I'm back from the regional education authority, which is about to put robot football for schools out to tender. They want a four-wheel soccer robot chassis: a small rover that pupils of 12 and over assemble, program and play with. The volume is 1,000 a year. Batteries, control boards and adaptors are bought in separate lots, but we design the whole robot so that they fit. The schools write the firmware.

What they told me:
- It pushes a 42 mm toy football and keeps it in front through turns.
- It turns on the spot and drives at 0.2 m/s or more, also with 0.5 kg of the pupils' own boards and gear on top, held by M3 screws.
- Without that load it pushes with at least 7 N on a vinyl floor. Matches are shoving matches.
- It measures the distance to the pitch walls, 200 mm high and up to 2 m away, in any direction from hard left through ahead to hard right, without turning itself. One look across takes a second at most.
- It runs into those walls at full speed all day.
- Nothing underneath catches on cable covers 10 mm high.
- Pupils pick it up by whatever sticks out.
- The supply is 6 V, with 1.25 hours of driving on a charge. The schools' adaptors give 12 V through a 5.5 x 2.1 mm plug, and stay plugged in unattended overnight and over weekends.
- One switch, reached from above, makes everything dead.
- Ready to run but unladen, it weighs 1.2 kg at most and fits a storage tray 320 long, 170 wide and 165 mm high.
- Use is indoors, on dry, dusty floors.
- The tender scores repair: a wheel, motor or battery must change with hand tools and no soldering.

# The design

## What a shoving match asks of the wheels

I plan on 1.06 kg ready to run, so 1.56 kg with the pupils' load. Floor friction is taken as 0.8, to be tested.

- Push, unladen: 0.8 x 1.06 x 9.81 = 8.3 N, if every wheel drives.
- Turning on the spot, laden: each tyre carries 3.8 N and scrubs sideways. With a 133 mm wheelbase and a 123 mm track, each wheel needs about 0.075 N·m.
- Against a wall, laden: the tyres slip at 0.8 x 3.8 N x 32.5 mm = 0.10 N·m.

| Choice | Taken | Alternative | Why it loses |
| --- | --- | --- | --- |
| Drive | four driven wheels | two driven, two idle | half the weight drives: 4.2 N of push against 7 |
| Steering | the two sides run at different speeds | steered front wheels | cannot turn on the spot |
| Gearing | 120:1, 0.17 N·m stalled | 48:1, 0.08 N·m stalled | about 0.07 N·m after the same losses in pack and fuse, under the 0.075 needed |
| Decks | 1 mm steel | 1.5 mm aluminium | about 0.27 kg lighter, so the push falls to 6.2 N |
| Looking round | one sensor on a servo | three fixed sensors | blind between their beams |

The 120:1 motor gives about 0.15 N·m after the losses in pack and fuse, so the tyres slip before it stalls. At 80 rpm a 65 mm wheel runs at 0.27 m/s.

## Two decks, with the motors underneath

Each gearmotor lies lengthwise under the lower deck with its can toward the middle. Front and rear motors leave 27 mm between their ends, where the leads rise through a grommet.

The motors bolt to tabs folded down from the edges of the wheel cut-outs, so no separate mounts are needed. The tabs' slots for shaft and locating peg are open below, and a motor drops straight out. The cut-outs are 69 mm long and, seen from above, leave 2 mm at each end of the wheel.

The upper deck, 240 x 150 mm, covers the tyres, which end 0.5 mm inside its sides. Six 45 mm pillars carry it. The tallest mated plug ends 26 mm above the lower deck, which leaves 19 mm for leads and for lifting plugs out. A grid of M3 clearance holes takes the pupils' boards.

The wheel's load and side scrub bend the motor's nylon shaft: 3.8 N x 20.5 mm + 2.1 N x 32.5 mm = 146 N·mm. On its flats that is about 14 N/mm².

## Holding the ball and meeting the wall

The scoop's lower edge is 12.5 mm above the floor and its top 42.5 mm, on either side of the ball's centre at 21 mm. The arch in the lower edge rises to 19.5 mm, so the ball still meets steel. Wings at 45 degrees and tips pointing straight ahead make a mouth 147 mm wide and 56 mm deep inside. A ball against the back wall lies about 14 mm behind the tips' ends.

In a crash one tip may take everything. The scoop's weakest section is at the first slot in the wing, where 12.4 mm of 1.5 mm sheet remains. In S355 it yields at 355 x 12.4 x 1.5² / 6 / 29 mm = 57 N. A full-speed hit is estimated at up to 48 N. Mild steel would yield near 30 N. Hits all day repeat 355 x 48 / 57 = 299 N/mm² there, and more at the slot's ends, so cracks are likely: the wing's slots must be shortened.

The tips have to meet a wall before the sensor does, wherever the schools' firmware has turned it. They end 8 mm ahead of the sensor's edge at its furthest, when it is turned about 50 degrees. A laden hit at 48 N springs them back by about 1.56 x 0.27² / 48 = 0.0024 m, or 2.4 mm. With tips 10 mm shorter, the sensor would reach 2 mm beyond them.

## Looking from hard left to hard right

An ultrasonic module stands 133 mm above the floor, below the top of the walls. A metal-geared micro servo turns it through 180 degrees at 600 degrees a second, so one sweep takes 0.3 s. Bringing the 18 g head, about 4 x 10⁻⁶ kg·m², to that speed in 0.05 s takes about 0.001 N·m, and the servo stalls at 0.18.

The servo hangs in a Z-shaped bracket ahead of the upper deck. Lifting the laden robot by the sensor puts 15 N about 40 mm ahead of the bracket's screws, which is 93 N/mm² at the screw holes in 1.5 mm sheet. In 1 mm sheet it would be 209, beyond the 190 or so at which mild steel yields.

## Pieces and how they are made

At 1,000 a year, laser and brake need no special dies. Wheels and tyres run at 4,000 a year, which carries moulds.

| Piece | Material | Process | What it asks of the shape |
| --- | --- | --- | --- |
| Lower deck | steel HC340LA, 1 mm | laser, fold, grey powder | round reliefs where bends end, 1 mm inside radius |
| Upper deck | steel DC01, 1 mm | laser, fold, grey powder | round reliefs where bends end |
| Scoop | steel S355, 1.5 mm | laser, four bends, grey powder | 2.5 mm inside radius |
| Servo bracket | steel DC01, 1.5 mm | laser, two bends, black powder | holes clear of the bends |
| Sensor bracket | steel DC01, 1 mm | laser, one bend, black powder | one flat blank |
| Pillar | aluminium 6061-T6 | sawn, turned, tapped | stock 5 mm hexagon |
| Wheel | ABS | injection moulded | draft, cored spokes and hub |
| Tyre | natural rubber | pressed and cured | must strip off its core |
| Control board | FR4 | etched, placed, reflowed | 50 x 72 mm, to fit between the grommets |

Bought parts: gearmotors, servo, ultrasonic module, rocker switch, charging socket, battery pack, connectors, grommets, board spacers, clips, ties, battery strap and fasteners.

## Supply and leads

Five NiMH cells give 6 V and 1600 mAh. At an estimated 1.2 A that is 1.33 hours. The rocker cuts the pack's lead ahead of every load. A current source charges at 130 mA, 0.08 of the capacity per hour. Many NiMH cells are rated for such a current only for a limited time, not for a whole weekend. A timer on the control board, fed by the adaptor, therefore ends the charge after 17 hours, whatever the rocker and the firmware do. By then 17 x 130 = 2210 mAh have gone in, less than the 16 x 160 = 2560 mAh of the usual standard charge.

Only the motor leads pass through grommets, and their plugs are small enough to follow. The sensor's cable is tied to both brackets, with an 87 mm loop between the ties for the sweep.

## Building and mending it

1. Fit grommets, pillars and board spacers to the lower deck, then the motors. Their screws go in from outside through the empty wheel cut-outs.
2. Fit the board, the motor plugs and the scoop.
3. Build up the upper deck with switch, socket, servo bracket and servo, and screw it on.
4. Fit the sensor head, tie its cable and plug in the upper deck's leads.
5. Push on the wheels, slide the battery in at the tail and strap it.

A wheel pulls off by hand. For a motor, the upper deck comes away after six screws and three plugs. The new motor arrives with its plug fitted.

## Check against the brief

| Target | Verdict |
| --- | --- |
| Assembled and programmed by pupils | programming missed: the control board needs a socket for loading firmware; assembly, down to M1.6 nuts, to be tried with pupils of 12 |
| Dry, dusty floors | not shown: 7 N needs a friction of 7 / (1.06 x 9.81) = 0.67, to be measured on dusty vinyl |
| Keeps a 42 mm ball | to be tested; the ball can roll sideways in the wide mouth |
| 0.2 m/s, laden | to be tested under load; running free with the pack down to 5 V, 0.27 x 5 / 6 = 0.23 m/s |
| Turns on the spot, laden | met for short turns with the load near the middle: 0.075 N·m needed, 0.15 available |
| 7 N push | 8.3 N by calculation, for short pushes; missed for minutes of shoving, as the motor fuses may trip; floor friction to be tested |
| 0.5 kg on top, M3 screws | met: 3.4 mm holes; midway between pillars 90 mm apart, a 20 mm strip with one hole bears 4.9 x 90 / 4 / (16.6 x 1² / 6) = 40 N/mm², against 190 |
| Walls at 2 m, all directions, in 1 s | time met: 13 readings 15 degrees apart, one every 60 ms, take 0.78 s, turning included; range to be tested, also on walls met aslant, which may return no echo |
| Full-speed wall hits | to be tested once the wing's slots are shorter: the scoop yields at 57 N against an estimated 48, and the deck's 1 mm flange behind it bends too; its tips end 8 mm ahead of the turned sensor and spring back about 2.4 mm |
| 10 mm cable covers | met for one cover at a time: 12.5 mm at the scoop, and 4.2 mm left above the floor when the rear wheels stand on a cover; missed if a second then lies under the scoop, whose edge must rise above 10 + 8.3 = 18.3 mm unless the authority rules out covers that close |
| Picked up anywhere | the lower deck's corners yield from 21 N by calculation, against 15 N laden, so a lift with a jerk is to be tested; a lift by the sensor also bends the upper deck's 1 mm sheet and pulls on the servo's horn and shaft, to be tested |
| 6 V, 1.25 hours | 1.33 hours by calculation; to be tested |
| 12 V charging, unattended | met over a weekend, as the timer ends the charge after 17 hours; missed overnight for an empty pack |
| One switch from above | met for every load; the pack's lead up to the switch, and the charger when plugged in, stay live |
| 1.2 kg; 320 x 170 x 165 mm | met: an estimated 1.06 kg; about 297 x 150 x 149 mm |
| Repair without soldering | met; the battery's plug sits about 90 mm in from the tail, so the upper deck may have to come off to reach it |

Weak spots, all still open:

- **Lower corners.** Beyond the wheel cut-outs they are narrow strips. In DC01 a tip is estimated to yield locally from 12 N and to fold at about 50 N. The laden robot weighs 15 N, the unladen one 10.4 N. The lower deck is therefore of cold-rolled HC340LA, as S355 is hardly to be had in 1 mm. That lifts the 12 N to 12 x 340 / 190 = 21 N. The bends' inside radius equals the sheet's thickness, which this grade normally takes; a trial bend has to confirm it, and lifting with a jerk has to be tested. If the corners stay bent, they need deeper flanges.
- **Motor fuses.** A laden turn draws about 0.53 A per motor. The resettable fuses hold 0.35 A and trip at 0.75 A, so minutes of spinning or shoving may trip them. They must hold the 1 A of a stalled motor: each motor already draws 0.53 + 0.47 x (0.10 - 0.075) / (0.17 - 0.075) = 0.65 A when the laden robot's tyres slip against a wall, and more on a floor with better grip. A thermal cut-out on each motor must then stop a stalled one, whatever the firmware does, and the motors' heat has to be tested, both shoving and stalled. The cut-out's temperature and its place on the motor have to be worked out from that test. Larger fuses alone would let a stalled motor overheat, so the two change together.
- **Ball out of sight.** The sensor looks over a ball in the scoop. I have yet to ask the authority whether the robot must detect it, which would take a second sensor.
- **Charging time.** An empty pack takes 17 hours, longer than a night. An hour's driving takes about 13. Unless the authority agrees to that, the charger needs more current and must sense a full pack.

## Not ready for release

The larger motor fuses, the thermal cut-outs, the programming socket and the shorter scoop slots are not yet in the model that follows. They hold up its release, and so do the tests of lifts and wall hits, because every match brings shoving, lifts and wall hits, and none can start without firmware.

design.py (build123d, millimetres) builds the pieces and their assembly, and ends with product, the parts list, where each made piece names the folder of its shop programs. Its other words: bodies: what moves as one, the first standing still; joins: how the copies of a body hold; joints: a tree, each at 0 in the pose drawn; holds_by: the pair that keeps a setting, or hand, or load; rolls: how it runs on the floor; cables: drawn only; order: each copy with the way it comes from, and how far; show: about six seconds of the product at work; along: threaded on before the wire is fixed; beside: lies by the product; in_place: wound, tied or threaded where it sits; carries: the load of its use; yearly: how many are made in a year; spec: the ratings, loads, sizes and flows of such a product; drives: what moves each axis; tools: tool points with their payload. Part 1 of 2:

FILE: design.py
"""Four-wheel-drive soccer rover: two folded steel decks on pillars, four gearmotors, a scoop and a panning ultrasonic sensor."""

import math
from collections import namedtuple

from build123d import *

# The front is -y, the robot's left is +x, the origin lies on the floor under the middle of the decks.

# Sheet and holes
SHEET, PLATE = 1, 1.5  # the scoop and the servo bracket take the knocks, and are the thicker
BEND_R, SCOOP_BEND_R = 1, 2.5  # inside
OUTER_R = BEND_R + SHEET
RELIEF_R = 0.8  # round relief where a bend ends
EDGE_R = 1
M3_HOLE, M2_HOLE, M16_HOLE = 3.4, 2.4, 2
SLOT_W = 3

# Running gear
WHEEL_D = 65
WHEELBASE = 133
TRACK = 123
AXLE_Z, AXLE_Y = WHEEL_D / 2, WHEELBASE / 2

# Both decks
DECK_L, DECK_W, DECK_CORNER = 240, 150, 17
FLANGE, FLANGE_LOW, FLANGE_HOLE_DROP = 10, 6, 6.5
LOWER_Z = AXLE_Z + 12.5  # underside
LOWER_TOP = LOWER_Z + SHEET
PILLAR_L, PILLAR_AF, PILLAR_THREAD, PILLAR_CHAMFER = 45, 5, 7, 0.5
UPPER_Z = LOWER_TOP + PILLAR_L
UPPER_TOP = UPPER_Z + SHEET
END_PILLAR, MID_PILLAR_X = (35, 86), 45
GRID_X, GRID_Y = 22.4, 37
BOARD_HOLES = (18, 57.5)  # for the buyer's own boards
GROMMET_X, GROMMET_HOLE, GROMMET_BORE, GROMMET_D, GROMMET_LIP = 34, 9, 6.5, 12, 1.8

# Upper deck
UPPER_SLOT_AT, UPPER_SLOT_L = (34.5, 99.5), 48
FLANGE_DEEP_L, FLANGE_RAMP = 32, 3  # the deep ends of a side flange
END_DEEP_L, END_SLOT_X, END_SLOT_L = 20, 47, 14
SIDE_SLOTS, SIDE_SLOT_SHIFT = ((-7, 12), (5, 6.5), (12, 4)), 86.5  # place and length; the group stands at both ends
EAR_W = 8
PANEL_X, PANEL_Y = 55.5, -20  # the switch on the right, the socket on the left

# Lower deck
ARCH_Y0, ARCH_Y1 = 32, 101  # wheel cut-outs
LOWER_SLOT_AT, LOWER_SLOT_L = (33, 112), 38
SIDE_SLOT_AT, SIDE_SLOT_L = (65, 14), 22
SIDE_HOLE_PITCH, END_HOLE_PITCH, CORNER_HOLE_PITCH = 14, 16.5, 9.5
CORNER_FLANGE_L = 18.5
LOWER_HOLES = ((18, 86), (0, 101))
MOTOR_X, TAB_Y0, TAB_Y1, TAB_BOTTOM, TAB_CORNER = 41, 40, 78, 19, 4  # the motor tabs' inner face and deep part
TAB_X = MOTOR_X + SHEET
TAB_SHAFT_SLOT, TAB_PEG_SLOT = 7.5, 4.5  # for a TT gearmotor's shaft and peg; open below, so that a motor drops out

# Scoop
SCOOP_Z, SCOOP_H, SCOOP_BACK_W = 12.5, 30, 78
WING_ANGLE, WING_L, WING_END_H = 45, 45.5, 18
TIP_L, TIP_H = 21, 14  # the tips meet a wall before the turned sensor does
WING_SLOTS, WING_SLOT_W, WING_SLOT_FOOT = ((6, 16), (11, 11), (16, 7)), 2.5, 3  # place and height
SCOOP_ARCH_W, SCOOP_ARCH_H = 52, 7
BALL_D, BALL_AT = 42, (10, -148)

# Micro servo, MG90S class; the origin lies on the output axis, level with the ears' underside
SERVO_L, SERVO_W, SERVO_UP, SERVO_DOWN, SERVO_END = 22.8, 12.2, 5.5, 18, 6.1
SERVO_EARS, SERVO_EAR_T, SERVO_PITCH = 32.3, 2.5, 27.8
SERVO_COLLAR_D, SERVO_COLLAR_H, SERVO_GEAR_D = 11.6, 4, 5.6
SPLINE_D, SPLINE_H, SPLINE_TEETH = 4.8, 3, 21
SERVO_MID = SERVO_END - SERVO_L / 2
SERVO_LEAD_Z = 3 - SERVO_DOWN
HORN_TOP, HORN_T, HORN_HUB_D, HORN_REACH, HORN_SCREW_X = 13.5, 1.5, 7, 16, 13
PAN_Y, SERVO_Z = -142, 106.5

# Servo bracket
FOOT_X, FOOT_W, FOOT_BACK, FOOT_FRONT = -4, 24, -108, -120
FOOT_HOLE_Y, FOOT_HOLE_PITCH = -113.5, 12
RAMP_ANGLE = 60
SHELF_W, SHELF_FRONT, SHELF_PLAY = 34, -151, 0.5
SHELF_Z = SERVO_Z + SERVO_EAR_T
RAMP_TILT, RAMP_RADII, RAMP_SHIFT = math.radians(RAMP_ANGLE), 2 * BEND_R + PLATE, FOOT_X - SERVO_MID
RAMP_L = (SHELF_Z - UPPER_TOP - RAMP_RADII * (1 - math.cos(RAMP_TILT))) / math.sin(RAMP_TILT)

# Ultrasonic sensor, HC-SR04, and its bracket
SENSOR_W, SENSOR_H, SENSOR_T, SENSOR_HOLES = 45, 20, 1.6, (41, 16.5)
CAN_D, CAN_H, CAN_PITCH, CAN_MOUTH_D = 16, 12, 26, 13.5
HEADER_PITCH, HEADER_Y = 2.54, 5.5
CRYSTAL, CRYSTAL_Y = (11.05, 4.65, 3.5), -7  # HC-49/S can, at the board's lower edge
FRAME_W, FRAME_H, FRAME_FOOT, FRAME_AHEAD = 46, 24, 11, 6
FRAME_NOTCH, FRAME_SILL = (25, 18), 4.5  # the notch's width at the top and between the cans
FRAME_Z = SERVO_Z + HORN_TOP
SENSOR_RISE = 13
CRYSTAL_WINDOW = 13  # open down to the board's edge, wherever the module has its crystal

# The sensor's cable and the two ties that hold it, one on each bracket
CABLE_D, TIE_W, TIE_T, TIE_HEAD = 2.8, 2.5, 1, (5, 4.7, 3.6)
TIE_SLOT, TIE_WEB = (3.5, 2), 2
TIE_EAR_X, TIE_EAR_W, TIE_EAR_END = -10, 8, 9

# Gearmotor, TT or BO type; the face with the peg lies on z = 0, the motor lies toward -x
GEARBOX_W, GEARBOX_T, GEARBOX_NOSE, GEARBOX_TAIL = 22.5, 18.8, 11.3, -26.3
NECK_END, NECK_T, LUG_X = -37.5, 17.2, 14.3
CAN_END, CAP_END, MOTOR_END, MOTOR_D, MOTOR_FLATS = -46, -51, -52.5, 20.2, 15.1
MOTOR_TAG_X, MOTOR_TAG_Y = -48.5, 4.5
SHAFT_D, SHAFT_FLATS, SHAFT_OUT = 5.4, 3.7, 9
MOTOR_HOLE_X, MOTOR_HOLE_PITCH, PEG_X = -20.5, 17.5, -11

# Wheel and tyre; z runs outward from the tyre's middle
TYRE_W, TYRE_WALL, TYRE_SHOULDER, TYRE_STRETCH = 26, 2.7, 4, 0.6
GROOVES, GROOVE_PITCH, GROOVE_W, GROOVE_DEPTH = 8, 2.4, 1, 0.8
SEAT_R, BAND_R, RIM_W, RIM_BORE_R = 25, 26, 25, 23
BAND_HALF = TYRE_W / 2 - TYRE_WALL
SPOKES, SPOKE_ROOT_W, SPOKE_TIP_W, SPOKE_FACE, SPOKE_BACK = 5, 10, 6.5, 11.5, 6.5
WINDOW_R, WINDOW_NOSE_R = 22.3, 6.5
WHEEL_WALL, POCKET_DEPTH, WALL_FILLET = 1.8, 2.4, 0.6
CAP_D, CAP_RING_D, CAP_RING_DEPTH = 10, 16, 0.8
HUB_D, HUB_SHOULDER, HUB_GAP, HUB_DRAFT = 9, 0.6, 0.8, 0.6
HUB_PLAY, SEAT_DRAFT = 0.05, 0.5  # over the shaft's flats at the floor of their seat, which widens to its mouth
HUB_GRIP, RIB_R = 0.2, 0.15  # one thin crush rib grips each flat, and gives before the hub does
HUB_END = TAB_X + HUB_GAP - TRACK / 2
HUB_DEPTH = SHAFT_OUT - SHEET - HUB_GAP
DRAFT = 1
LEAN = math.tan(math.radians(DRAFT))

# Rocker switch and DC socket
SWITCH_RIM, SWITCH_CUT, SWITCH_DEPTH, SWITCH_TAB_L, SWITCH_TAB_X, SWITCH_TILT = (21, 15, 2), (19.2, 13), 12.5, 7.5, 7, 12
JACK_FLANGE, JACK_NECK, JACK_FLATS, JACK_L, JACK_TAG_L, JACK_TAG_Y = (13.8, 2), 12, 11, 14, 4.5, 4

# Control board, on spacers between the decks
PCB_W, PCB_L, PCB_T, PCB_Y = 50, 72, 1.6, -4
PCB_HOLES, PCB_HOLE_D, STANDOFF_L = (32, 64), 3.2, 8
Series = namedtuple("Series", "pitch end depth pin_row height mated pin drill wall floor")
ZH = Series(1.5, 1.5, 3.5, 1.3, 4.5, 5.6, 0.5, 0.73, 0.45, 1)  # JST ZH, 1 A; its 4.5 x 3.5 plug passes a grommet
XH = Series(2.5, 2.45, 5.75, 2.35, 7, 9.8, 0.64, 1, 0.8, 2)  # JST XH, 3 A
VH = Series(3.96, 1.95, 8.5, 3.7, 9.4, 16.5, 1.14, 1.7, 0.8, 2)  # JST VH, 10 A
JR = Series(HEADER_PITCH, 2.5, 4.8, 2.4, 9, 16.5, 0.64, 1, 1, 2.5)  # the servo's own JR plug, 3 A
PLUG_PLAY, CONTACT_GRIP = 0.1, 0.04
MOTOR_PORT_X, MOTOR_PORT_Y = 21.5, 3.5  # beside the grommets
Port = namedtuple("Port", "series ways x y turn")
PORTS = {
    "J1": Port(VH, 2, 0, 31, 0),  # battery
    "J2": Port(VH, 4, VH.pitch / 2, 20, 0),  # switch and charging socket
    "J3": Port(ZH, 2, MOTOR_PORT_X, -PCB_Y - MOTOR_PORT_Y, 90),  # front left motor
    "J4": Port(ZH, 2, -MOTOR_PORT_X, -PCB_Y - MOTOR_PORT_Y, 90),  # front right motor
    "J5": Port(ZH, 2, MOTOR_PORT_X, -PCB_Y + MOTOR_PORT_Y, -90),  # rear left motor
    "J6": Port(ZH, 2, -MOTOR_PORT_X, -PCB_Y + MOTOR_PORT_Y, -90),  # rear right motor
    "J7": Port(JR, 3, 7, -31, 180),  # servo
    "J8": Port(XH, 4, -5, -31, 0),  # sensor
}

# Battery, five 2/3 A cells strapped down behind the board; it slides out at the tail
CELLS, CELL_D, CELL_L, PACK_Y = 5, 17, 30, 77
STRAP_W, STRAP_T, STRAP_R, STRAP_Y = 20, 1.2, 1.5, 72

# Cable clips under the upper deck
CLIP_W, CLIP_T, CLIP_ROOM = 12, 1.2, (8.5, 3)
FRONT_CLIP, MIDDLE_CLIP = (FOOT_X, -87), (GRID_X, PANEL_Y)

UP = (Align.CENTER, Align.CENTER, Align.MIN)
DOWN = (Align.CENTER, Align.CENTER, Align.MAX)
STANDING = (Align.CENTER, Align.MIN)
SIDES = (1, -1)


def mirrored(x, y):
    """A point and its mirror images in both axes."""
    return sorted({(i * x, j * y) for i in SIDES for j in SIDES})


PILLARS = mirrored(*END_PILLAR) + mirrored(MID_PILLAR_X, 0)
FOOT_HOLES = [(FOOT_X + i * FOOT_HOLE_PITCH / 2, FOOT_HOLE_Y) for i in SIDES]
PCB_CORNERS = mirrored(PCB_HOLES[0] / 2, PCB_HOLES[1] / 2)
STANDOFFS = [(x, y + PCB_Y) for x, y in PCB_CORNERS]
EAR_HOLES = [SERVO_MID + i * SERVO_PITCH / 2 for i in SIDES]


# ---------------------------------------------------------------- folded sheet

# at: where the bend starts on its parent, x along it and y outward; angle: positive folds up;
# spans: (from, to) along the bend; leaf: the flat beyond the bend; folds: the bends on that leaf
Fold = namedtuple("Fold", "at angle spans leaf folds", defaults=[()])


def hinge(x, y, turn):
    return Location((x, y, 0), (0, 0, turn))


def across(width):
    return [(-width / 2, width / 2)]


def flange(fold, sheet, radius):
    """The bend, the leaf beyond it and all that is folded from that leaf."""
    pivot = radius + sheet if fold.angle > 0 else -radius
    beyond = Pos(0, 0, pivot) * Rot(fold.angle, 0, 0) * Pos(0, 0, -pivot)
    further = [beyond * flange(child, sheet, radius) for child in fold.folds]
    with BuildPart() as bent:
        with BuildSketch(Plane.XZ) as section:
            for start, end in fold.spans:
                with Locations(((start + end) / 2, 0)):
                    Rectangle(end - start, sheet, align=STANDING)
        revolve(section.sketch, Axis((0, 0, pivot), (math.copysign(1, fold.angle), 0, 0)), abs(fold.angle))
        extrude(beyond * fold.leaf, sheet, dir=Plane(beyond).z_dir)
        for part in further:
            add(part)
    return fold.at * bent.part


def folded(base, folds, sheet=SHEET, radius=BEND_R):
    flanges = [flange(fold, sheet, radius) for fold in folds]
    with BuildPart() as piece:
        extrude(base, sheet, dir=(0, 0, 1))
        add(flanges)
    return piece.part


# Both decks fold along the same lines, where their flat tops end.
TOP_X, TOP_Y = DECK_W / 2 - OUTER_R, DECK_L / 2 - OUTER_R
TOP_CORNER = DECK_CORNER - OUTER_R * (2 - math.sqrt(2))
END_W = 2 * (TOP_X - TOP_CORNER - RELIEF_R)
SIDE_W = 2 * (TOP_Y - TOP_CORNER - RELIEF_R)
CORNER_W = TOP_CORNER * math.sqrt(2) - 2 * RELIEF_R
LEAF, LEAF_LOW, LEAF_HOLE = FLANGE - OUTER_R, FLANGE_LOW - OUTER_R, FLANGE_HOLE_DROP - OUTER_R
LOWER_END, LOWER_LEAF_Z = DECK_L / 2, LOWER_Z - BEND_R


def corner_hinge(i, j):
    return hinge(i * (TOP_X - TOP_CORNER / 2), j * (TOP_Y - TOP_CORNER / 2), math.degrees(math.atan2(-i, j)))


def deck_top():
    """What both decks share: the outline and the holes for pillars, grommets and boards."""
    with BuildSketch() as top:
        Rectangle(2 * TOP_X, 2 * TOP_Y)
        chamfer(top.vertices(), TOP_CORNER)
        with Locations(mirrored(TOP_X - TOP_CORNER, TOP_Y)):
            Circle(RELIEF_R, mode=Mode.SUBTRACT)
        with Locations(PILLARS + mirrored(*BOARD_HOLES)):
            Circle(M3_HOLE / 2, mode=Mode.SUBTRACT)
        with Locations(mirrored(GROMMET_X, 0)):
            Circle(GROMMET_HOLE / 2, mode=Mode.SUBTRACT)
    return top.sketch


def plain_leaf(width, holes=0, pitch=0):
    with BuildSketch() as leaf:
        Rectangle(width, LEAF, align=STANDING)
        fillet(leaf.vertices().group_by(Axis.Y)[-1], EDGE_R)
        if holes:
            with Locations((0, LEAF_HOLE)), GridLocations(pitch, 0, holes, 1):
                Circle(M3_HOLE / 2, mode=Mode.SUBTRACT)
    return leaf.sketch


def stepped_leaf(width, deep, slots, ears=()):
    """A flange that is deep at both ends and low between them."""
    half, step = width / 2, width / 2 - deep
    with BuildSketch() as leaf:
        Polygon((-half, 0), (half, 0), (half, LEAF), (step, LEAF), (step - FLANGE_RAMP, LEAF_LOW), (FLANGE_RAMP - step, LEAF_LOW), (-step, LEAF), (-half, LEAF), align=None)
        for x in ears:
            near, far = EAR_W / 2 + FLANGE_RAMP, EAR_W / 2 - EDGE_R
            Polygon((x - near, LEAF_LOW), (x + near, LEAF_LOW), (x + far, LEAF), (x - far, LEAF), align=None)
        fillet(leaf.vertices().group_by(Axis.Y)[-1], EDGE_R)
        for x in ears:
            with Locations((x, LEAF_HOLE)):
                Circle(M3_HOLE / 2, mode=Mode.SUBTRACT)
        for x, length in slots:
            with Locations((x, LEAF_HOLE)):
                SlotOverall(length, SLOT_W, mode=Mode.SUBTRACT)
    return leaf.sketch


def upper_deck_sheet():
    shared = deck_top()
    with BuildSketch() as top:
        add(shared)
        with Locations(mirrored(TOP_X, TOP_Y - TOP_CORNER)):
            Circle(RELIEF_R, mode=Mode.SUBTRACT)
        grid = [(i * GRID_X, j * GRID_Y) for i in range(-3, 4) for j in range(-2, 3) if (abs(i), j) != (2, 0)]  # the pillars take two places
        with Locations(grid + FOOT_HOLES):
            Circle(M3_HOLE / 2, mode=Mode.SUBTRACT)
        with Locations(mirrored(*UPPER_SLOT_AT)):
            SlotOverall(UPPER_SLOT_L, SLOT_W, mode=Mode.SUBTRACT)
        with Locations((-PANEL_X, PANEL_Y)):
            Rectangle(*SWITCH_CUT, rotation=90, mode=Mode.SUBTRACT)  # rocker switch, 19.2 x 13 cut-out
        with BuildSketch(mode=Mode.SUBTRACT), Locations((PANEL_X, PANEL_Y)):
            Circle(JACK_NECK / 2 + 0.15)  # M12 DC socket, kept from turning by its flats
            Rectangle(2 * JACK_NECK, JACK_FLATS + 0.3, mode=Mode.INTERSECT)
    end = stepped_leaf(END_W, END_DEEP_L, [(i * END_SLOT_X, END_SLOT_L) for i in SIDES])
    folds = [Fold(hinge(0, j * TOP_Y, 90 - 90 * j), -90, across(END_W), end) for j in SIDES]
    for i in SIDES:
        slots = [(-i * (y + j * SIDE_SLOT_SHIFT), length) for y, length in SIDE_SLOTS for j in SIDES]
        folds.append(Fold(hinge(i * TOP_X, 0, -90 * i), -90, across(SIDE_W), stepped_leaf(SIDE_W, FLANGE_DEEP_L, slots, (GRID_Y, -GRID_Y))))
    folds += [Fold(corner_hinge(i, j), -90, across(CORNER_W), plain_leaf(CORNER_W)) for i, j in mirrored(1, 1)]
    return top.sketch, folds


def motor_tab(i, j):
    """The tab for one gearmotor; the upper screw's slot runs right through the bend"""
    way, axle = -i * j, LOWER_LEAF_Z - AXLE_Z
    deep = LOWER_LEAF_Z - TAB_BOTTOM
    near, far, start, end, screw = (way * (y - AXLE_Y) for y in (ARCH_Y0 + 2 * RELIEF_R, ARCH_Y1 - 2 * RELIEF_R, TAB_Y0, TAB_Y1, AXLE_Y + MOTOR_HOLE_X))
    with BuildSketch() as leaf:
        Polygon(*[(near, 0), (far, 0), (far, LEAF), (end, deep), (start, deep), (near, LEAF)][::way], align=None)
        fillet(leaf.vertices().filter_by(lambda v: v.Y > LEAF / 2), TAB_CORNER)
        for x, width in ((0, TAB_SHAFT_SLOT), (way * PEG_X, TAB_PEG_SLOT)):
            with Locations((x, deep)):
                SlotCenterToCenter(2 * (deep - axle), width, rotation=90, mode=Mode.SUBTRACT)
        fillet(leaf.vertices().filter_by(lambda v: math.isclose(v.Y, deep) and PEG_X - TAB_PEG_SLOT < way * v.X < TAB_SHAFT_SLOT), EDGE_R)
        with Locations((screw, axle + MOTOR_HOLE_PITCH / 2)):
            Circle(M3_HOLE / 2, mode=Mode.SUBTRACT)
        with Locations((screw, 0)):
            SlotCenterToCenter(2 * axle - MOTOR_HOLE_PITCH, M3_HOLE, rotation=90, mode=Mode.SUBTRACT)
    spans = [(min(near, far), screw - M3_HOLE / 2), (screw + M3_HOLE / 2, max(near, far))]
    return Fold(hinge(i * (MOTOR_X - BEND_R), j * AXLE_Y, -90 * i), -90, spans, leaf.sketch)


def lower_deck_sheet():
    shared, root, spare = deck_top(), MOTOR_X - BEND_R, (CORNER_W - CORNER_FLANGE_L) / 2
    with BuildSketch() as top:
        add(shared)
        with Locations(mirrored(root + DECK_W / 4, (ARCH_Y0 + ARCH_Y1) / 2)):
            Rectangle(DECK_W / 2, ARCH_Y1 - ARCH_Y0, mode=Mode.SUBTRACT)
        with Locations(mirrored(root, ARCH_Y0 + RELIEF_R) + mirrored(root, ARCH_Y1 - RELIEF_R)):
            Circle(RELIEF_R, mode=Mode.SUBTRACT)
        with Locations(mirrored(root, AXLE_Y + MOTOR_HOLE_X)):
            Circle(M3_HOLE / 2, mode=Mode.SUBTRACT)
        grid = [(i * GRID_X, j * GRID_Y) for i in (-1, 0, 1) for j in range(-2, 3)]
        with Locations(grid + STANDOFFS + [p for hole in LOWER_HOLES for p in mirrored(*hole)]):
            Circle(M3_HOLE / 2, mode=Mode.SUBTRACT)
        with Locations(mirrored(*LOWER_SLOT_AT)):
            SlotOverall(LOWER_SLOT_L, SLOT_W, mode=Mode.SUBTRACT)
        with Locations(mirrored(*SIDE_SLOT_AT)):
            SlotOverall(SIDE_SLOT_L, SLOT_W, rotation=90, mode=Mode.SUBTRACT)
        with Locations([(i * CELL_L / 2, STRAP_Y) for i in SIDES]):
            RectangleRounded(2 * STRAP_R, STRAP_W + 2 * EDGE_R, EDGE_R, mode=Mode.SUBTRACT)  # battery strap
    folds = [motor_tab(i, j) for i, j in mirrored(1, 1)]
    folds += [Fold(hinge(0, j * TOP_Y, 90 - 90 * j), -90, across(END_W), plain_leaf(END_W + 2 * RELIEF_R, 7, END_HOLE_PITCH)) for j in SIDES]
    folds += [Fold(hinge(i * TOP_X, 0, -90 * i), -90, across(2 * ARCH_Y0), plain_leaf(2 * ARCH_Y0, 5, SIDE_HOLE_PITCH)) for i in SIDES]
    corner = plain_leaf(CORNER_FLANGE_L + 2 * RELIEF_R, 2, CORNER_HOLE_PITCH)  # it all but meets the end flange
    folds += [Fold(corner_hinge(i, j) * Pos(-i * j * spare, 0), -90, across(CORNER_FLANGE_L), corner) for i, j in mirrored(1, 1)]
    return top.sketch, folds


def scoop_sheet():
    """Drawn from the front: y is up from the lower edge, z is forward."""
    with BuildSketch() as back:
        Rectangle(SCOOP_BACK_W, SCOOP_H, align=STANDING)
        arch_r = (SCOOP_ARCH_W**2 / 4 + SCOOP_ARCH_H**2) / (2 * SCOOP_ARCH_H)
        with Locations((0, SCOOP_ARCH_H - arch_r)):
            Circle(arch_r, mode=Mode.SUBTRACT)
        with Locations((0, LOWER_LEAF_Z - LEAF_HOLE - SCOOP_Z)), GridLocations(END_HOLE_PITCH, 0, 5, 1):
            Circle(M3_HOLE / 2, mode=Mode.SUBTRACT)
    folds = []
    for i in SIDES:
        with BuildSketch() as wing:
            Polygon(*[(0, 0), (-i * SCOOP_H, 0), (-i * WING_END_H, WING_L), (0, WING_L)][::-i], align=None)
            for y, height in WING_SLOTS:
                with Locations((-i * (WING_SLOT_FOOT + height / 2), y)):
                    SlotOverall(height, WING_SLOT_W, mode=Mode.SUBTRACT)
        with BuildSketch() as tip:
            Polygon(*[(0, 0), (-i * WING_END_H, 0), (-i * TIP_H, TIP_L), (0, TIP_L)][::-i], align=None)
            fillet(tip.vertices().group_by(Axis.Y)[-1], EDGE_R)
        kink = Fold(hinge(0, WING_L, 0), 90 - WING_ANGLE, [sorted((0, -i * WING_END_H))], tip.sketch)
        folds.append(Fold(hinge(i * SCOOP_BACK_W / 2, 0, -90 * i), WING_ANGLE, [sorted((0, -i * SCOOP_H))], wing.sketch, [kink]))
    return back.sketch, folds


def tie_slot(edge):
    """The slot for a cable tie, behind a place on an edge: x along the edge and y outward"""
    with BuildSketch() as slot, Locations(edge * Pos(0, -TIE_WEB - TIE_SLOT[1] / 2)):
        RectangleRounded(*TIE_SLOT, EDGE_R / 2)
    return slot.sketch


RAMP_ROOT = hinge(FOOT_X, FOOT_FRONT, 180)
RAMP_FLARE = RAMP_SHIFT + (SHELF_W - FOOT_W) / 2
RAMP_EDGE = hinge((FOOT_W + RAMP_FLARE) / 2, RAMP_L / 2, math.degrees(math.atan2(-RAMP_L, -RAMP_FLARE)))
EAR_EDGE = hinge(TIE_EAR_X, TIE_EAR_END, 0)


def servo_bracket_sheet():
    """Drawn in the robot's own x and y, with the foot's underside on z = 0."""
    shelf_y, slot = FOOT_FRONT - RAMP_RADII * math.sin(RAMP_TILT) - RAMP_L * math.cos(RAMP_TILT), tie_slot(RAMP_EDGE)
    with BuildSketch() as foot:
        with Locations((FOOT_X, FOOT_FRONT)):
            Rectangle(FOOT_W, FOOT_BACK - FOOT_FRONT, align=STANDING)
        fillet(foot.vertices().group_by(Axis.Y)[-1], EDGE_R)
        with Locations(FOOT_HOLES):
            Circle(M3_HOLE / 2, mode=Mode.SUBTRACT)
    with BuildSketch() as ramp:
        Polygon((-FOOT_W / 2, 0), (FOOT_W / 2, 0), (RAMP_SHIFT + SHELF_W / 2, RAMP_L), (RAMP_SHIFT - SHELF_W / 2, RAMP_L), align=None)
        add(slot, mode=Mode.SUBTRACT)
    with BuildSketch() as shelf:
        Rectangle(SHELF_W, shelf_y - SHELF_FRONT, align=STANDING)
        fillet(shelf.vertices().group_by(Axis.Y)[-1], EDGE_R)
        with Locations((0, shelf_y - PAN_Y)):
            Rectangle(SERVO_L + SHELF_PLAY, SERVO_W + SHELF_PLAY, mode=Mode.SUBTRACT)  # micro servo window, holes 27.8 apart
            with GridLocations(SERVO_PITCH, 0, 2, 1):
                Circle(M2_HOLE / 2, mode=Mode.SUBTRACT)
    level = Fold(hinge(RAMP_SHIFT, RAMP_L, 0), -RAMP_ANGLE, across(SHELF_W), shelf.sketch)
    return foot.sketch, [Fold(RAMP_ROOT, RAMP_ANGLE, across(FOOT_W), ramp.sketch, [level])]


def sensor_bracket_sheet():
    """The foot lies on the horn, with the pan axis at the origin."""
    root, middle, top = BEND_R - FRAME_AHEAD, SENSOR_RISE - OUTER_R, FRAME_H - OUTER_R
    slot = tie_slot(EAR_EDGE)
    with BuildSketch() as foot:
        with Locations((0, root)):
            Rectangle(FRAME_W, FRAME_FOOT - OUTER_R, align=STANDING)
        with Locations((TIE_EAR_X, 0)):
            Rectangle(TIE_EAR_W, TIE_EAR_END, align=STANDING)  # ear for the cable's tie
        fillet(foot.vertices().filter_by(lambda v: v.Y > 0), EDGE_R)
        add(slot, mode=Mode.SUBTRACT)
        Circle(2.2, mode=Mode.SUBTRACT)  # clears the horn screw's head
        with Locations(mirrored(HORN_SCREW_X, 0)):
            Circle(M16_HOLE / 2, mode=Mode.SUBTRACT)
    with BuildSketch() as frame:
        Rectangle(FRAME_W, top, align=STANDING)
        fillet(frame.vertices().group_by(Axis.Y)[-1], 2 * EDGE_R)
        wide, narrow, sill = FRAME_NOTCH[0] / 2, FRAME_NOTCH[1] / 2, FRAME_SILL
        Polygon((-narrow, sill), (narrow, sill), (narrow, middle + CAN_D / 4), (wide, top), (-wide, top), (-narrow, middle + CAN_D / 4), align=None, mode=Mode.SUBTRACT)
        with Locations((0, middle)):
            RectangleRounded(CRYSTAL_WINDOW, SENSOR_H, EDGE_R, mode=Mode.SUBTRACT)
            with GridLocations(CAN_PITCH, 0, 2, 1):
                Circle(CAN_D / 2 + 0.25, mode=Mode.SUBTRACT)  # HC-SR04 cans and corner holes
            with GridLocations(*SENSOR_HOLES, 2, 2):
                Circle(M16_HOLE / 2, mode=Mode.SUBTRACT)
        fillet(frame.vertices().filter_by(lambda v: narrow < abs(v.X) < wide and v.Y > middle), EDGE_R / 2)
    return foot.sketch, [Fold(hinge(0, root, 180), 90, across(FRAME_W), frame.sketch)]


def make_upper_deck():
    return folded(*upper_deck_sheet())


def make_lower_deck():
    return folded(*lower_deck_sheet())


def make_scoop():
    return folded(*scoop_sheet(), PLATE, SCOOP_BEND_R)


def make_servo_bracket():
    return folded(*servo_bracket_sheet(), PLATE)


def make_sensor_bracket():
    return folded(*sensor_bracket_sheet())


# ---------------------------------------------------------------- turned, moulded and etched pieces


def hexagon(flats, length, edge):
    """A length of hexagon bar whose corners are turned off at both ends."""
    with BuildPart() as bar:
        Cylinder(flats / 2 + edge - 0.05, length, align=UP)
        chamfer(bar.edges().filter_by(GeomType.CIRCLE), edge)
        with BuildSketch():
            RegularPolygon(flats / 2, 6, major_radius=False)
        extrude(amount=length, mode=Mode.INTERSECT)
    return bar.part


def make_pillar():
    bar = hexagon(PILLAR_AF, PILLAR_L, PILLAR_CHAMFER)
    with BuildPart() as pillar:
        add(bar)
        with Locations(Location((0, 0, PILLAR_L)), Location((0, 0, 0), (180, 0, 0))):
            CounterSinkHole(1.5, 1.7, PILLAR_THREAD, 90)  # M3
    return pillar.part


def spoke_star():
    with BuildSketch() as star:
        with PolarLocations(0, SPOKES):
            Polygon((0, -SPOKE_ROOT_W / 2), (RIM_BORE_R, -SPOKE_TIP_W / 2), (RIM_BORE_R, SPOKE_TIP_W / 2), (0, SPOKE_ROOT_W / 2), align=None)
        fillet(star.vertices().filter_by(lambda v: math.hypot(v.X, v.Y) < RIM_BORE_R / 2), WINDOW_NOSE_R)
    return star.sketch


def wheel_hub():
    with BuildPart() as hub, Locations((0, 0, HUB_END)):
        length = SPOKE_BACK + POCKET_DEPTH - HUB_END
        Cone(HUB_D / 2, HUB_D / 2 + math.tan(math.radians(HUB_DRAFT)) * length, length, align=UP)
    return hub.part


def wheel_hollows():
    """The pocket behind the spokes and the hub's bore"""
    star, hub, floor = spoke_star(), wheel_hub(), HUB_END + HUB_DEPTH
    flare = HUB_DEPTH * math.tan(math.radians(SEAT_DRAFT))
    with BuildPart() as hollows:
        with BuildSketch(Plane.XY.offset(SPOKE_BACK)) as pocket:
            add(star)
            offset(amount=-WHEEL_WALL, kind=Kind.INTERSECTION)
            fillet(pocket.vertices().filter_by(lambda v: math.hypot(v.X, v.Y) > WINDOW_R - WHEEL_WALL), EDGE_R)
        extrude(amount=POCKET_DEPTH)
        add(hub, mode=Mode.SUBTRACT)
        fillet(hollows.edges().group_by(Axis.Z)[-1], WALL_FILLET)
        with BuildSketch(Plane.XY.offset(HUB_END)):  # TT gearmotor shaft, 5.4 with flats 3.7
            Circle(SHAFT_D / 2 + flare)
            Rectangle(SHAFT_FLATS + HUB_PLAY + 2 * flare, 2 * SHAFT_D, mode=Mode.INTERSECT)
        extrude(amount=HUB_DEPTH, taper=SEAT_DRAFT)
        with Locations((0, 0, HUB_END)), GridLocations(SHAFT_FLATS - HUB_GRIP + 2 * RIB_R, 0, 2, 1):
            Cylinder(RIB_R, HUB_DEPTH, align=UP, mode=Mode.SUBTRACT)
        with BuildSketch(Plane.XY.offset(HUB_END)):  # lead-in
            Circle(SHAFT_D / 2 + 0.4)
            Rectangle(SHAFT_FLATS + 0.8, 2 * SHAFT_D, mode=Mode.INTERSECT)
        extrude(amount=0.7, taper=40)
        with BuildSketch(Plane.XY.offset(floor)):  # cored on, behind a shoulder for the shaft's end
            Circle(SHAFT_D / 2 - HUB_SHOULDER)
            Rectangle(SHAFT_FLATS - 2 * HUB_GRIP, SHAFT_D, mode=Mode.INTERSECT)
        extrude(amount=SPOKE_BACK + POCKET_DEPTH - floor, taper=HUB_DRAFT)
    return hollows.part


def make_wheel():
    star, hub, hollows, edge = spoke_star(), wheel_hub(), wheel_hollows(), RIM_W / 2
    with BuildPart() as wheel:
        with BuildSketch(Plane.XZ) as section:  # the tyre's beads sit on each side of the raised band
            Polygon(
                (0, SPOKE_BACK), (RIM_BORE_R, SPOKE_BACK), (RIM_BORE_R + 0.35, -edge), (SEAT_R - 0.4, -edge), (SEAT_R - 0.05, 0.4 - edge), (SEAT_R, -BAND_HALF),
                (BAND_R, -BAND_HALF), (BAND_R - LEAN * 2 * BAND_HALF, BAND_HALF), (SEAT_R, BAND_HALF), (SEAT_R - 0.05, edge - 0.4), (SEAT_R - 0.4, edge),
                (RIM_BORE_R + 0.6, edge), (RIM_BORE_R - 0.2, SPOKE_FACE), (0, SPOKE_FACE), align=None,
            )
            fillet(section.vertices().filter_by(lambda v: v.X > 0 and (math.isclose(v.Y, SPOKE_BACK) or math.isclose(v.X, SEAT_R))), WALL_FILLET)
        revolve(axis=Axis.Z)
        add(hub)
        with BuildSketch(Plane.XY.offset(SPOKE_FACE)) as windows:
            Circle(WINDOW_R)
            add(star, mode=Mode.SUBTRACT)
            fillet(windows.vertices().filter_by(lambda v: math.hypot(v.X, v.Y) > WINDOW_R - 0.1), EDGE_R)
        extrude(amount=SPOKE_BACK - SPOKE_FACE, taper=DRAFT, mode=Mode.SUBTRACT)
        with BuildSketch(Plane.XZ) as ring:  # ring round the centre cap
            with Locations(((CAP_RING_D + CAP_D) / 4, SPOKE_FACE)):
                Trapezoid((CAP_RING_D - CAP_D) / 2, CAP_RING_DEPTH, 60, rotation=180, align=STANDING)
            fillet(ring.vertices().group_by(Axis.Y)[0], WALL_FILLET)
        revolve(axis=Axis.Z, mode=Mode.SUBTRACT)
        add(hollows, mode=Mode.SUBTRACT)
    return wheel.part


def make_tyre():
    bead, tread = SEAT_R - TYRE_STRETCH, WHEEL_D / 2
    with BuildPart() as tyre:
        with BuildSketch(Plane.XZ) as section:
            with Locations(((bead + tread) / 2, 0)):
                Rectangle(tread - bead, TYRE_W)
            fillet(section.vertices().group_by(Axis.X)[-1], TYRE_SHOULDER)
            chamfer(section.vertices().group_by(Axis.X)[0], 0.8)
            with Locations((tread - TYRE_WALL, 0)):  # hollow
                RectangleRounded(tread / 2, 2 * BAND_HALF, TYRE_SHOULDER - TYRE_WALL, align=(Align.MAX, Align.CENTER), mode=Mode.SUBTRACT)
            with Locations((tread, 0)), GridLocations(0, GROOVE_PITCH, 1, GROOVES):
                SlotOverall(2 * GROOVE_DEPTH, GROOVE_W, mode=Mode.SUBTRACT)
            with Locations([(tread - TYRE_SHOULDER - GROOVE_W, i * TYRE_W / 2) for i in SIDES]):
                Circle(GROOVE_W / 2, mode=Mode.SUBTRACT)  # ring on each sidewall
        revolve(axis=Axis.Z)
    return tyre.part


def port_place(port):
    return Location((port.x, port.y, PCB_T), (0, 0, port.turn))


def pin_row(series, ways):
    return [(k - (ways - 1) / 2) * series.pitch for k in range(ways)]


def make_control_board():
    with BuildPart() as board:
        with BuildSketch():
            RectangleRounded(PCB_W, PCB_L, 2 * EDGE_R)
            with Locations(PCB_CORNERS):
                Circle(PCB_HOLE_D / 2, mode=Mode.SUBTRACT)
            for port in PORTS.values():
                with Locations(hinge(port.x, port.y, port.turn)), Locations([(x, 0) for x in pin_row(port.series, port.ways)]):
                    Circle(port.series.drill / 2, mode=Mode.SUBTRACT)
        extrude(amount=PCB_T)
    return board.part


# ---------------------------------------------------------------- bought units; their windings and most of their gears and contacts are left out


def motor_section(diameter, flats):
    with BuildSketch() as section:
        Circle(diameter / 2)
        Rectangle(diameter, flats, mode=Mode.INTERSECT)
    return section.sketch


def motor_plane(x):
    return Plane((x, 0, GEARBOX_T / 2), x_dir=(0, 1, 0), z_dir=(1, 0, 0))


def make_gearbox():
    neck, bore = motor_section(GEARBOX_W - 0.3, NECK_T), motor_section(MOTOR_D, MOTOR_FLATS)
    with BuildPart() as box:
        with Locations(((GEARBOX_NOSE + GEARBOX_TAIL) / 2, 0, 0)):
            Box(GEARBOX_NOSE - GEARBOX_TAIL, GEARBOX_W, GEARBOX_T, align=UP)
        fillet(box.edges().filter_by(Axis.Z).group_by(Axis.X)[-1], 5)
        chamfer(box.faces().sort_by(Axis.Z)[-1].edges() + box.faces().sort_by(Axis.Z)[0].edges(), 0.5)
        with BuildSketch(Plane.XY.offset(GEARBOX_T / 2 + 2)), Locations(((GEARBOX_NOSE + GEARBOX_TAIL) / 2 - 5, 0)):
            Rectangle(60, 30)
            RectangleRounded(GEARBOX_NOSE - GEARBOX_TAIL + 9.4, GEARBOX_W - 0.6, 4.7, mode=Mode.SUBTRACT)
        extrude(amount=0.3, mode=Mode.SUBTRACT)  # seam of the two halves
        extrude(motor_plane(NECK_END) * neck, GEARBOX_TAIL - NECK_END)
        extrude(motor_plane(NECK_END) * bore, GEARBOX_TAIL - NECK_END, mode=Mode.SUBTRACT)
        with BuildSketch(Plane.XY.offset(GEARBOX_T / 2)), Locations((LUG_X, 0)):
            with Locations((-2.5, 0)):
                SlotCenterToCenter(5, 5.4)
            Circle(1.5, mode=Mode.SUBTRACT)
        extrude(amount=1.5, both=True)
        with Locations((PEG_X, 0, 0)):
            Cylinder(2, 2, align=DOWN)
        with Locations([(NECK_END + 4, 0, GEARBOX_T / 2 + i * (NECK_T / 2 + 0.4)) for i in SIDES]):
            Box(2, 3, 0.8)  # hooks for the strap
        with Locations([(MOTOR_HOLE_X, i * MOTOR_HOLE_PITCH / 2, 0) for i in SIDES]):
            Cylinder(1.55, GEARBOX_T, align=UP, mode=Mode.SUBTRACT)
        Cylinder(SHAFT_D / 2 + 0.1, GEARBOX_T, align=UP, mode=Mode.SUBTRACT)  # plain bearings
        with Locations((0, 0, GEARBOX_T / 2)):
            Cylinder(7.2, 4.2, mode=Mode.SUBTRACT)  # room of the output gear
    return box.part


def make_motor_can():
    section = motor_section(MOTOR_D, MOTOR_FLATS)
    with BuildPart() as can:
        extrude(motor_plane(CAN_END) * section, GEARBOX_TAIL - CAN_END)
    return can.part


def make_motor_cap():
    section = motor_section(MOTOR_D, MOTOR_FLATS)
    with BuildPart() as cap:
        extrude(motor_plane(CAP_END) * section, CAN_END - CAP_END)
        chamfer(cap.faces().sort_by(Axis.X)[0].edges(), 0.6)
        with BuildSketch(motor_plane(MOTOR_END)):
            Circle(5)  # rear bush
        extrude(amount=CAP_END - MOTOR_END)
        with Locations([(MOTOR_TAG_X, i * MOTOR_TAG_Y, (GEARBOX_T + MOTOR_FLATS) / 2) for i in SIDES]):
            Box(0.4, 2, 2, align=UP)  # solder tags
    return cap.part


def make_motor_strap():
    thick, front = 0.5, NECK_END + 7
    with BuildPart() as strap:
        with Locations(((MOTOR_END - thick + front) / 2, 0, GEARBOX_T / 2)):
            Box(front - MOTOR_END + thick, 5.4, NECK_T + 2 * thick)
            with Locations((thick, 0, 0)):
                Box(front - MOTOR_END + thick, 6, NECK_T, mode=Mode.SUBTRACT)
        with Locations((NECK_END + 4, 0, GEARBOX_T / 2)):
            Box(2.2, 3.2, GEARBOX_T, mode=Mode.SUBTRACT)
    return strap.part


def make_motor_shaft():
    with BuildPart() as shaft:
        with BuildSketch(Plane.XY.offset(-SHAFT_OUT)):
            Circle(SHAFT_D / 2)
            Rectangle(SHAFT_FLATS, SHAFT_D, mode=Mode.INTERSECT)
        extrude(amount=GEARBOX_T + 2 * SHAFT_OUT)
        chamfer(shaft.faces().sort_by(Axis.Z)[-1].edges() + shaft.faces().sort_by(Axis.Z)[0].edges(), 0.3)
        with Locations((0, 0, GEARBOX_T / 2)):
            Cylinder(SHAFT_D / 2, GEARBOX_T)
            Cylinder(7, 4)  # output gear
    return shaft.part


def make_servo_case():
    with BuildPart() as case:
        with Locations((SERVO_MID, 0, -SERVO_DOWN)):
            Box(SERVO_L, SERVO_W, SERVO_UP + SERVO_DOWN, align=UP)
        fillet(case.edges().filter_by(Axis.Z), 0.6)
        for z in (-1.5, 1.5 - SERVO_DOWN):  # seams of lid and floor
            with BuildSketch(Plane.XY.offset(z)), Locations((SERVO_MID, 0)):
                Rectangle(SERVO_L + 1, SERVO_W + 1)
                Rectangle(SERVO_L - 0.5, SERVO_W - 0.5, mode=Mode.SUBTRACT)
            extrude(amount=0.25, mode=Mode.SUBTRACT)
        with BuildSketch(), Locations((SERVO_MID, 0)):
            RectangleRounded(SERVO_EARS, SERVO_W, EDGE_R)
            with GridLocations(SERVO_PITCH, 0, 2, 1):
                Circle(1.1, mode=Mode.SUBTRACT)
        extrude(amount=SERVO_EAR_T)
        with BuildSketch(Plane.XY.offset(SERVO_UP)):
            Circle(SERVO_COLLAR_D / 2)
            with Locations((-SERVO_COLLAR_D / 2, 0)):
                SlotCenterToCenter(2, SERVO_GEAR_D)
        extrude(amount=SERVO_COLLAR_H)
        with Locations((0, 0, SERVO_UP + SERVO_COLLAR_H)):
            Hole(SPLINE_D / 2 + 0.05, SERVO_COLLAR_H)  # output bush
        with Locations((SERVO_END, 0, SERVO_LEAD_Z)):
            Box(2, 3.9, 1.7, mode=Mode.SUBTRACT)  # lead outlet
    return case.part


def make_servo_output():
    top = SERVO_UP + SERVO_COLLAR_H + SPLINE_H
    with BuildPart() as output:
        with Locations((0, 0, SERVO_UP)):
            Cylinder(SPLINE_D / 2, top - SERVO_UP, align=UP)
        with Locations((0, 0, top)):
            with PolarLocations(SPLINE_D / 2, SPLINE_TEETH):
                Box(0.5, 0.3, SPLINE_H - 0.4, align=DOWN, mode=Mode.SUBTRACT)
            Hole(1, 4.5)  # M2
    return output.part


def make_servo_horn():
    low, seat = SERVO_UP + SERVO_COLLAR_H + 0.5, SERVO_UP + SERVO_COLLAR_H + SPLINE_H
    with BuildPart() as horn:
        with BuildSketch(Plane.XY.offset(HORN_TOP)):
            SlotOverall(2 * HORN_REACH, 5)
            with Locations([p for k in (1, 2) for p in mirrored(HORN_SCREW_X - 3 * k, 0)]):
                Circle(0.6, mode=Mode.SUBTRACT)
            with Locations(mirrored(HORN_SCREW_X, 0)):
                Circle(0.85, mode=Mode.SUBTRACT)  # the outer holes are drilled out for M1.6
        extrude(amount=-HORN_T)
        with Locations((0, 0, low)):
            Cylinder(HORN_HUB_D / 2, HORN_TOP - low, align=UP)
            Cylinder(1.1, HORN_TOP - low, align=UP, mode=Mode.SUBTRACT)
            Cylinder(SPLINE_D / 2, seat - low, align=UP, mode=Mode.SUBTRACT)
            with PolarLocations(SPLINE_D / 2, SPLINE_TEETH):
                Box(0.4, 0.26, seat - low, align=UP)  # 21-tooth micro servo spline
    return horn.part


def make_sensor_board():
    with BuildPart() as board:
        with BuildSketch():
            RectangleRounded(SENSOR_W, SENSOR_H, 0.5)
            with GridLocations(*SENSOR_HOLES, 2, 2):
                Circle(0.9, mode=Mode.SUBTRACT)
        extrude(amount=-SENSOR_T)
    return board.part


def make_sensor_can():
    with BuildPart() as can:
        Cylinder(CAN_D / 2, CAN_H, align=UP)
        fillet(can.edges().group_by(Axis.Z)[-1], 0.6)
        with Locations((0, 0, CAN_H)):
            Hole(CAN_MOUTH_D / 2, 0.8)
    return can.part


def make_sensor_mesh():
    with BuildPart() as mesh:
        with Locations((0, 0, CAN_H - 0.8)):
            Cylinder(CAN_MOUTH_D / 2, 0.5, align=UP)
    return mesh.part


def make_sensor_crystal():
    with BuildPart() as crystal:
        with BuildSketch(), Locations((0, CRYSTAL_Y)):
            SlotOverall(*CRYSTAL[:2])
        extrude(amount=CRYSTAL[2])
        fillet(crystal.edges().group_by(Axis.Z)[-1], 0.5)
    return crystal.part


def make_sensor_chips():
    with BuildPart() as chips:  # three chips and the header's body, on the back
        with Locations((0, 0, -SENSOR_T)):
            with Locations((-14, 0), (14, 0)):
                Box(4, 9, 1.6, align=DOWN)
            with Locations((0, -3)):
                Box(9, 4, 1.6, align=DOWN)
            with Locations((0, SENSOR_H / 2 - HEADER_PITCH / 2)):
                Box(4 * HEADER_PITCH, HEADER_PITCH, HEADER_PITCH, align=DOWN)
                with Locations((0, 0, -HEADER_PITCH / 2)), GridLocations(HEADER_PITCH, 0, 4, 1):
                    Box(0.64, HEADER_PITCH, 0.64, mode=Mode.SUBTRACT)
    return chips.part


def make_sensor_pin():
    with BuildPart() as pin:
        with Locations((0, HEADER_Y, -SENSOR_T)):
            Box(0.64, 0.64, HEADER_PITCH / 2 + 0.32, align=DOWN)
            with Locations((0, 0, -HEADER_PITCH / 2)):
                Box(0.64, 10.5, 0.64, align=(Align.CENTER, Align.MIN, Align.CENTER))
    return pin.part


def make_switch_housing():
    length, width = SWITCH_CUT
    with BuildPart() as housing:
        Box(*SWITCH_RIM, align=UP)
        fillet(housing.edges().filter_by(Axis.Z), 1)
        chamfer(housing.faces().sort_by(Axis.Z)[-1].edges(), 0.5)
        Box(length - 0.3, width - 0.3, SWITCH_DEPTH, align=DOWN)
        with BuildSketch(Plane.XZ):  # snap wedges
            Polygon((length / 2 - 0.2, -0.4), (length / 2 - 0.2, -8), (length / 2 + 0.55, -2.9), align=None)
            mirror(about=Plane.YZ)
        extrude(amount=2.9, both=True)
        with Locations((0, 0, -4.6)):
            Box(length - 2.3, width - 1.7, SWITCH_DEPTH, align=UP, mode=Mode.SUBTRACT)
        with Locations((0, 0, SWITCH_RIM[2] / 2)):
            Cylinder(0.65, width - 0.8, rotation=(90, 0, 0), mode=Mode.SUBTRACT)
        with Locations((0, 0, -SWITCH_DEPTH), (SWITCH_TAB_X, 0, -SWITCH_DEPTH)):
            Box(0.8, 4.8, SWITCH_TAB_L, align=DOWN)
    return housing.part


def make_switch_rocker():
    radius, hollow = SWITCH_CUT[0] / 2 - 1.3, 3
    rise = hollow + radius * math.tan(math.radians(SWITCH_TILT))
    with BuildPart() as rocker:
        with BuildSketch(Plane.XZ):
            Circle(radius)
            Polygon((0, hollow), (-radius, rise), (-radius, -2), (radius, -2), (radius, rise), align=None, mode=Mode.INTERSECT)
        extrude(amount=SWITCH_CUT[1] / 2 - 1, both=True)
        Cylinder(0.6, SWITCH_CUT[1] - 0.9, rotation=(90, 0, 0))
    return rocker.part


def make_jack_body():
    contacts = make_jack_contacts()
    with BuildPart() as body:
        Cylinder(JACK_NECK / 2, JACK_L, align=DOWN)
        Box(JACK_NECK, JACK_FLATS, JACK_L, align=DOWN, mode=Mode.INTERSECT)
        Cylinder(JACK_FLANGE[0] / 2, JACK_FLANGE[1], align=UP)
        chamfer(body.edges().group_by(Axis.Z)[-1], 0.5)
        with Locations((0, 0, JACK_FLANGE[1])):
            Hole(3.15, 10)  # 5.5 x 2.1 barrel plug
        add(contacts, mode=Mode.SUBTRACT)
    return body.part


def make_jack_contacts():
    with BuildPart() as contacts:
        with Locations((0, 0, 2 - JACK_L)):  # pin and tags are moulded in
            Cylinder(1, JACK_L - 1, align=UP)
            fillet(contacts.edges().group_by(Axis.Z)[-1], 0.6)
            with Locations((0, 0, 1)), GridLocations(0, JACK_TAG_Y, 1, 3):
                Box(2.2, 0.4, JACK_TAG_L + 3, align=DOWN)
    return contacts.part


def make_nut(thread, flats, height):
    bar = hexagon(flats, height, 0.09 * flats + 0.05)
    with BuildPart() as nut:
        add(bar)
        Hole(thread / 2)
    return nut.part


def make_lock_nut():
    """ISO 10511, M3."""
    bar = hexagon(5.5, 2.9, 0.55)
    with BuildPart() as nut:
        Cylinder(2.6, 4, align=UP)
        fillet(nut.edges().group_by(Axis.Z)[-1], 0.6)
        add(bar)
        Hole(1.5)
    return nut.part


def make_clip():
    """The leads lie along y."""
    width, height = CLIP_ROOM
    with BuildPart() as clip:
        Box(CLIP_W, CLIP_W, CLIP_T, align=DOWN)
        fillet(clip.edges().filter_by(Axis.Z), EDGE_R)
        with BuildSketch(Plane.XZ), Locations((0, -CLIP_T - height / 2)):
            RectangleRounded(width + 2 * CLIP_T, height + 2 * CLIP_T, CLIP_T)
            Rectangle(width, height, mode=Mode.SUBTRACT)
            with Locations((width / 2, height / 2)):
                Rectangle(2 * CLIP_T, 0.8, align=(Align.MIN, Align.MAX), mode=Mode.SUBTRACT)  # the hook springs open here
        extrude(amount=CLIP_W / 4, both=True)
    return clip.part


def make_grommet():
    with BuildPart() as grommet:
        with BuildSketch(Plane.XZ) as section:
            with Locations(((GROMMET_D + GROMMET_BORE) / 4, SHEET / 2)):
                Rectangle((GROMMET_D - GROMMET_BORE) / 2, SHEET + 2 * GROMMET_LIP)
            fillet(section.vertices(), 0.9)
            with Locations((GROMMET_HOLE / 2, 0)):
                Rectangle(GROMMET_D, SHEET, align=Align.MIN, mode=Mode.SUBTRACT)
        revolve(axis=Axis.Z)
    return grommet.part


def make_cable_tie():
    """Drawn tight round the edge of a sheet and the cable that lies along it: x along the edge, y outward."""
    with BuildPart() as tie:
        with BuildSketch(Plane.YZ):
            with Locations(((CABLE_D - TIE_WEB) / 2, 0)):
                RectangleRounded(CABLE_D + TIE_WEB + 2 * TIE_T, CABLE_D + 2 * TIE_T, TIE_T + (CABLE_D - PLATE) / 2)
                RectangleRounded(CABLE_D + TIE_WEB, CABLE_D, (CABLE_D - PLATE) / 2, mode=Mode.SUBTRACT)
        extrude(amount=TIE_W / 2, both=True)
        with BuildSketch(Plane.XY.offset(CABLE_D / 2)):  # ratchet head, the tail cut flush
            RectangleRounded(TIE_HEAD[1], TIE_HEAD[0], EDGE_R)
        extrude(amount=TIE_HEAD[2])
    return tie.part


def shroud(series, ways):
    """Length and depth of a socket."""
    return (ways - 1) * series.pitch + 2 * series.end, series.depth


def make_socket(series, ways):
    """A shrouded board socket; the slot in its front wall keys the plug, the window in the back takes its latch."""
    (length, depth), wall, latch = shroud(series, ways), series.wall, (series.floor + series.height) / 2
    with BuildPart() as socket:
        with Locations((0, series.pin_row - depth / 2, 0)):
            Box(length, depth, series.height, align=UP)
            with Locations((0, 0, series.floor)):
                Box(length - 2 * wall, depth - 2 * wall, series.height, align=UP, mode=Mode.SUBTRACT)
        with Locations((0, series.pin_row, series.floor + wall)):
            Box(2 * (wall + PLUG_PLAY), 2 * wall, series.height, align=UP, mode=Mode.SUBTRACT)
        with Locations((0, series.pin_row - depth, latch)):
            Box(3 * wall, 2 * wall, 2 * wall + PLUG_PLAY, mode=Mode.SUBTRACT)
        with Locations([(x, 0, -3.4) for x in pin_row(series, ways)]):
            Box(series.pin, series.pin, series.height + 2.4, align=UP)
    return socket.part

def make_plug(series, ways):
    (length, depth), wall, latch = shroud(series, ways), series.wall, (series.floor + series.height) / 2
    with BuildPart() as plug:
        with Locations((0, series.pin_row - depth / 2, series.floor)):
            Box(length - 2 * wall - PLUG_PLAY, depth - 2 * wall - PLUG_PLAY, series.mated - series.floor, align=UP)
            with Locations((0, 0, series.mated - series.floor)):
                Box(length, depth, wall, align=DOWN)  # rim to grip
        with Locations((0, series.pin_row - wall, series.mated)):
            Box(2 * wall, 2 * wall, series.mated - series.floor - wall - PLUG_PLAY, align=DOWN)  # key
        back = series.pin_row - depth + wall + PLUG_PLAY / 2
        with BuildSketch(Plane.YZ):
            Polygon((back, latch - wall), (back, latch + wall), (back - 0.4, latch + wall), align=None)  # latch
        extrude(amount=wall, both=True)
        with Locations([(x, 0, series.floor) for x in pin_row(series, ways)]):
            Box(series.pin, series.pin, series.height - series.floor - 0.5, align=UP, mode=Mode.SUBTRACT)
    return plug.part


def servo_plug_section(play):
    """Two bevelled corners key it."""
    with BuildSketch() as section:
        Rectangle(*[size - 2 * JR.wall - play for size in shroud(JR, 3)])
        chamfer(section.vertices().group_by(Axis.Y)[-1], 0.7)
    return section.sketch


def make_servo_socket():
    mouth = servo_plug_section(0)
    with BuildPart() as socket:
        Box(*shroud(JR, 3), JR.height, align=UP)
        extrude(Pos(0, 0, JR.floor) * mouth, JR.height, mode=Mode.SUBTRACT)
        with Locations([(x, 0, -3) for x in pin_row(JR, 3)]):
            Box(JR.pin, JR.pin, JR.height + 2.5, align=UP)
    return socket.part


def make_servo_plug():
    section = servo_plug_section(PLUG_PLAY)
    with BuildPart() as plug:
        extrude(Pos(0, 0, JR.floor) * section, JR.mated - JR.floor)
        with Locations([(x, 0, JR.floor) for x in pin_row(JR, 3)]):
            Box(JR.pin - CONTACT_GRIP, JR.pin - CONTACT_GRIP, JR.height - JR.floor, align=UP, mode=Mode.SUBTRACT)
    return plug.part


def make_battery():
    with BuildPart() as pack:
        with BuildSketch(Plane.YZ):
            SlotOverall(CELLS * CELL_D, CELL_D - 2)  # shrink sleeve
            with GridLocations(CELL_D - 0.2, 0, CELLS, 1):
                Circle(CELL_D / 2)
        extrude(amount=CELL_L / 2, both=True)
        with BuildSketch(Plane.XZ):
            RectangleRounded(CELL_L, CELL_D, STRAP_R)
        extrude(amount=CELLS * CELL_D, both=True, mode=Mode.INTERSECT)
    return pack.part


def make_battery_strap():
    height = CELL_D + SHEET
    with BuildPart() as strap:
        with BuildSketch(Plane.XZ), Locations((0, height / 2)):
            RectangleRounded(CELL_L + 2 * STRAP_T, height + 2 * STRAP_T, STRAP_R + STRAP_T)
            RectangleRounded(CELL_L, height, STRAP_R, mode=Mode.SUBTRACT)
        extrude(amount=STRAP_W / 2, both=True)
    return strap.part


def make_ball():
    with BuildPart() as ball:
        Sphere(BALL_D / 2)
    return ball.part


def make_button_screw(length):
    """ISO 7380, M3."""
    with BuildPart() as screw:
        with BuildSketch(Plane.XZ):
            with BuildLine():
                Polyline((1.3, 1.65), (0, 1.65), (0, -length), (1.15, -length), (1.5, 0.35 - length), (1.5, 0), (2.85, 0), (2.85, 0.3))
                RadiusArc((2.85, 0.3), (1.3, 1.65), -3.5)
            make_face()
        revolve(axis=Axis.Z)
        with BuildSketch(Plane.XY.offset(1.65)):
            RegularPolygon(1, 6, major_radius=False)
        extrude(amount=-1.1, mode=Mode.SUBTRACT)
    return screw.part


def make_pan_screw(thread, length, head, height):
    """ISO 7045."""
    with BuildPart() as screw:
        Cylinder(head / 2, height, align=UP)
        fillet(screw.edges().group_by(Axis.Z)[-1], height / 2)
        Cylinder(thread / 2, length, align=DOWN)
        chamfer(screw.edges().group_by(Axis.Z)[0], 0.2)
        with Locations((0, 0, height)):
            Box(head / 2, head / 8, height / 2, align=DOWN, mode=Mode.SUBTRACT)
            Box(head / 8, head / 2, height / 2, align=DOWN, mode=Mode.SUBTRACT)
    return screw.part


# ---------------------------------------------------------------- places


def facing(origin, z_dir, x_dir=(1, 0, 0)):
    return Plane(origin, x_dir=x_dir, z_dir=z_dir).location


FORWARD, BACKWARD, DOWNWARD = (0, -1, 0), (0, 1, 0), (0, 0, -1)
CORNERS = {"front left": (1, -1), "front right": (-1, -1), "rear left": (1, 1), "rear right": (-1, 1)}
SPOKE_TURN = {"front left": 0, "front right": 180, "rear left": 180, "rear right": 0}
MOTORS = [facing((i * MOTOR_X, j * AXLE_Y, AXLE_Z), (-i, 0, 0), (0, j, 0)) for i, j in CORNERS.values()]
WHEELS = [facing((i * TRACK / 2, j * AXLE_Y, AXLE_Z), (i, 0, 0), (0, 0, 1)) * Rot(0, 0, SPOKE_TURN[name]) for name, (i, j) in CORNERS.items()]
MOTOR_HOLES = [motor * Pos(MOTOR_HOLE_X, i * MOTOR_HOLE_PITCH / 2, 0) for motor in MOTORS for i in SIDES]
SCOOP_HOLES = [(k * 2 * END_HOLE_PITCH, -LOWER_END, LOWER_LEAF_Z - LEAF_HOLE) for k in (-1, 0, 1)]
SERVO = Location((0, PAN_Y, SERVO_Z))
SENSOR = facing((0, PAN_Y - FRAME_AHEAD, FRAME_Z + SENSOR_RISE), FORWARD)
SENSOR_CORNERS = [SENSOR * Pos(x, y, 0) for x, y in mirrored(SENSOR_HOLES[0] / 2, SENSOR_HOLES[1] / 2)]
SWITCH = Location((-PANEL_X, PANEL_Y, UPPER_TOP), (0, 0, -90))
JACK = Location((PANEL_X, PANEL_Y, UPPER_TOP))
BOARD = Location((0, PCB_Y, LOWER_TOP + STANDOFF_L))
PORT = {name: BOARD * port_place(port) for name, port in PORTS.items()}
MOTOR_PORTS = ("J3", "J4", "J5", "J6")
FLIP = Rot(180, 0, 0)
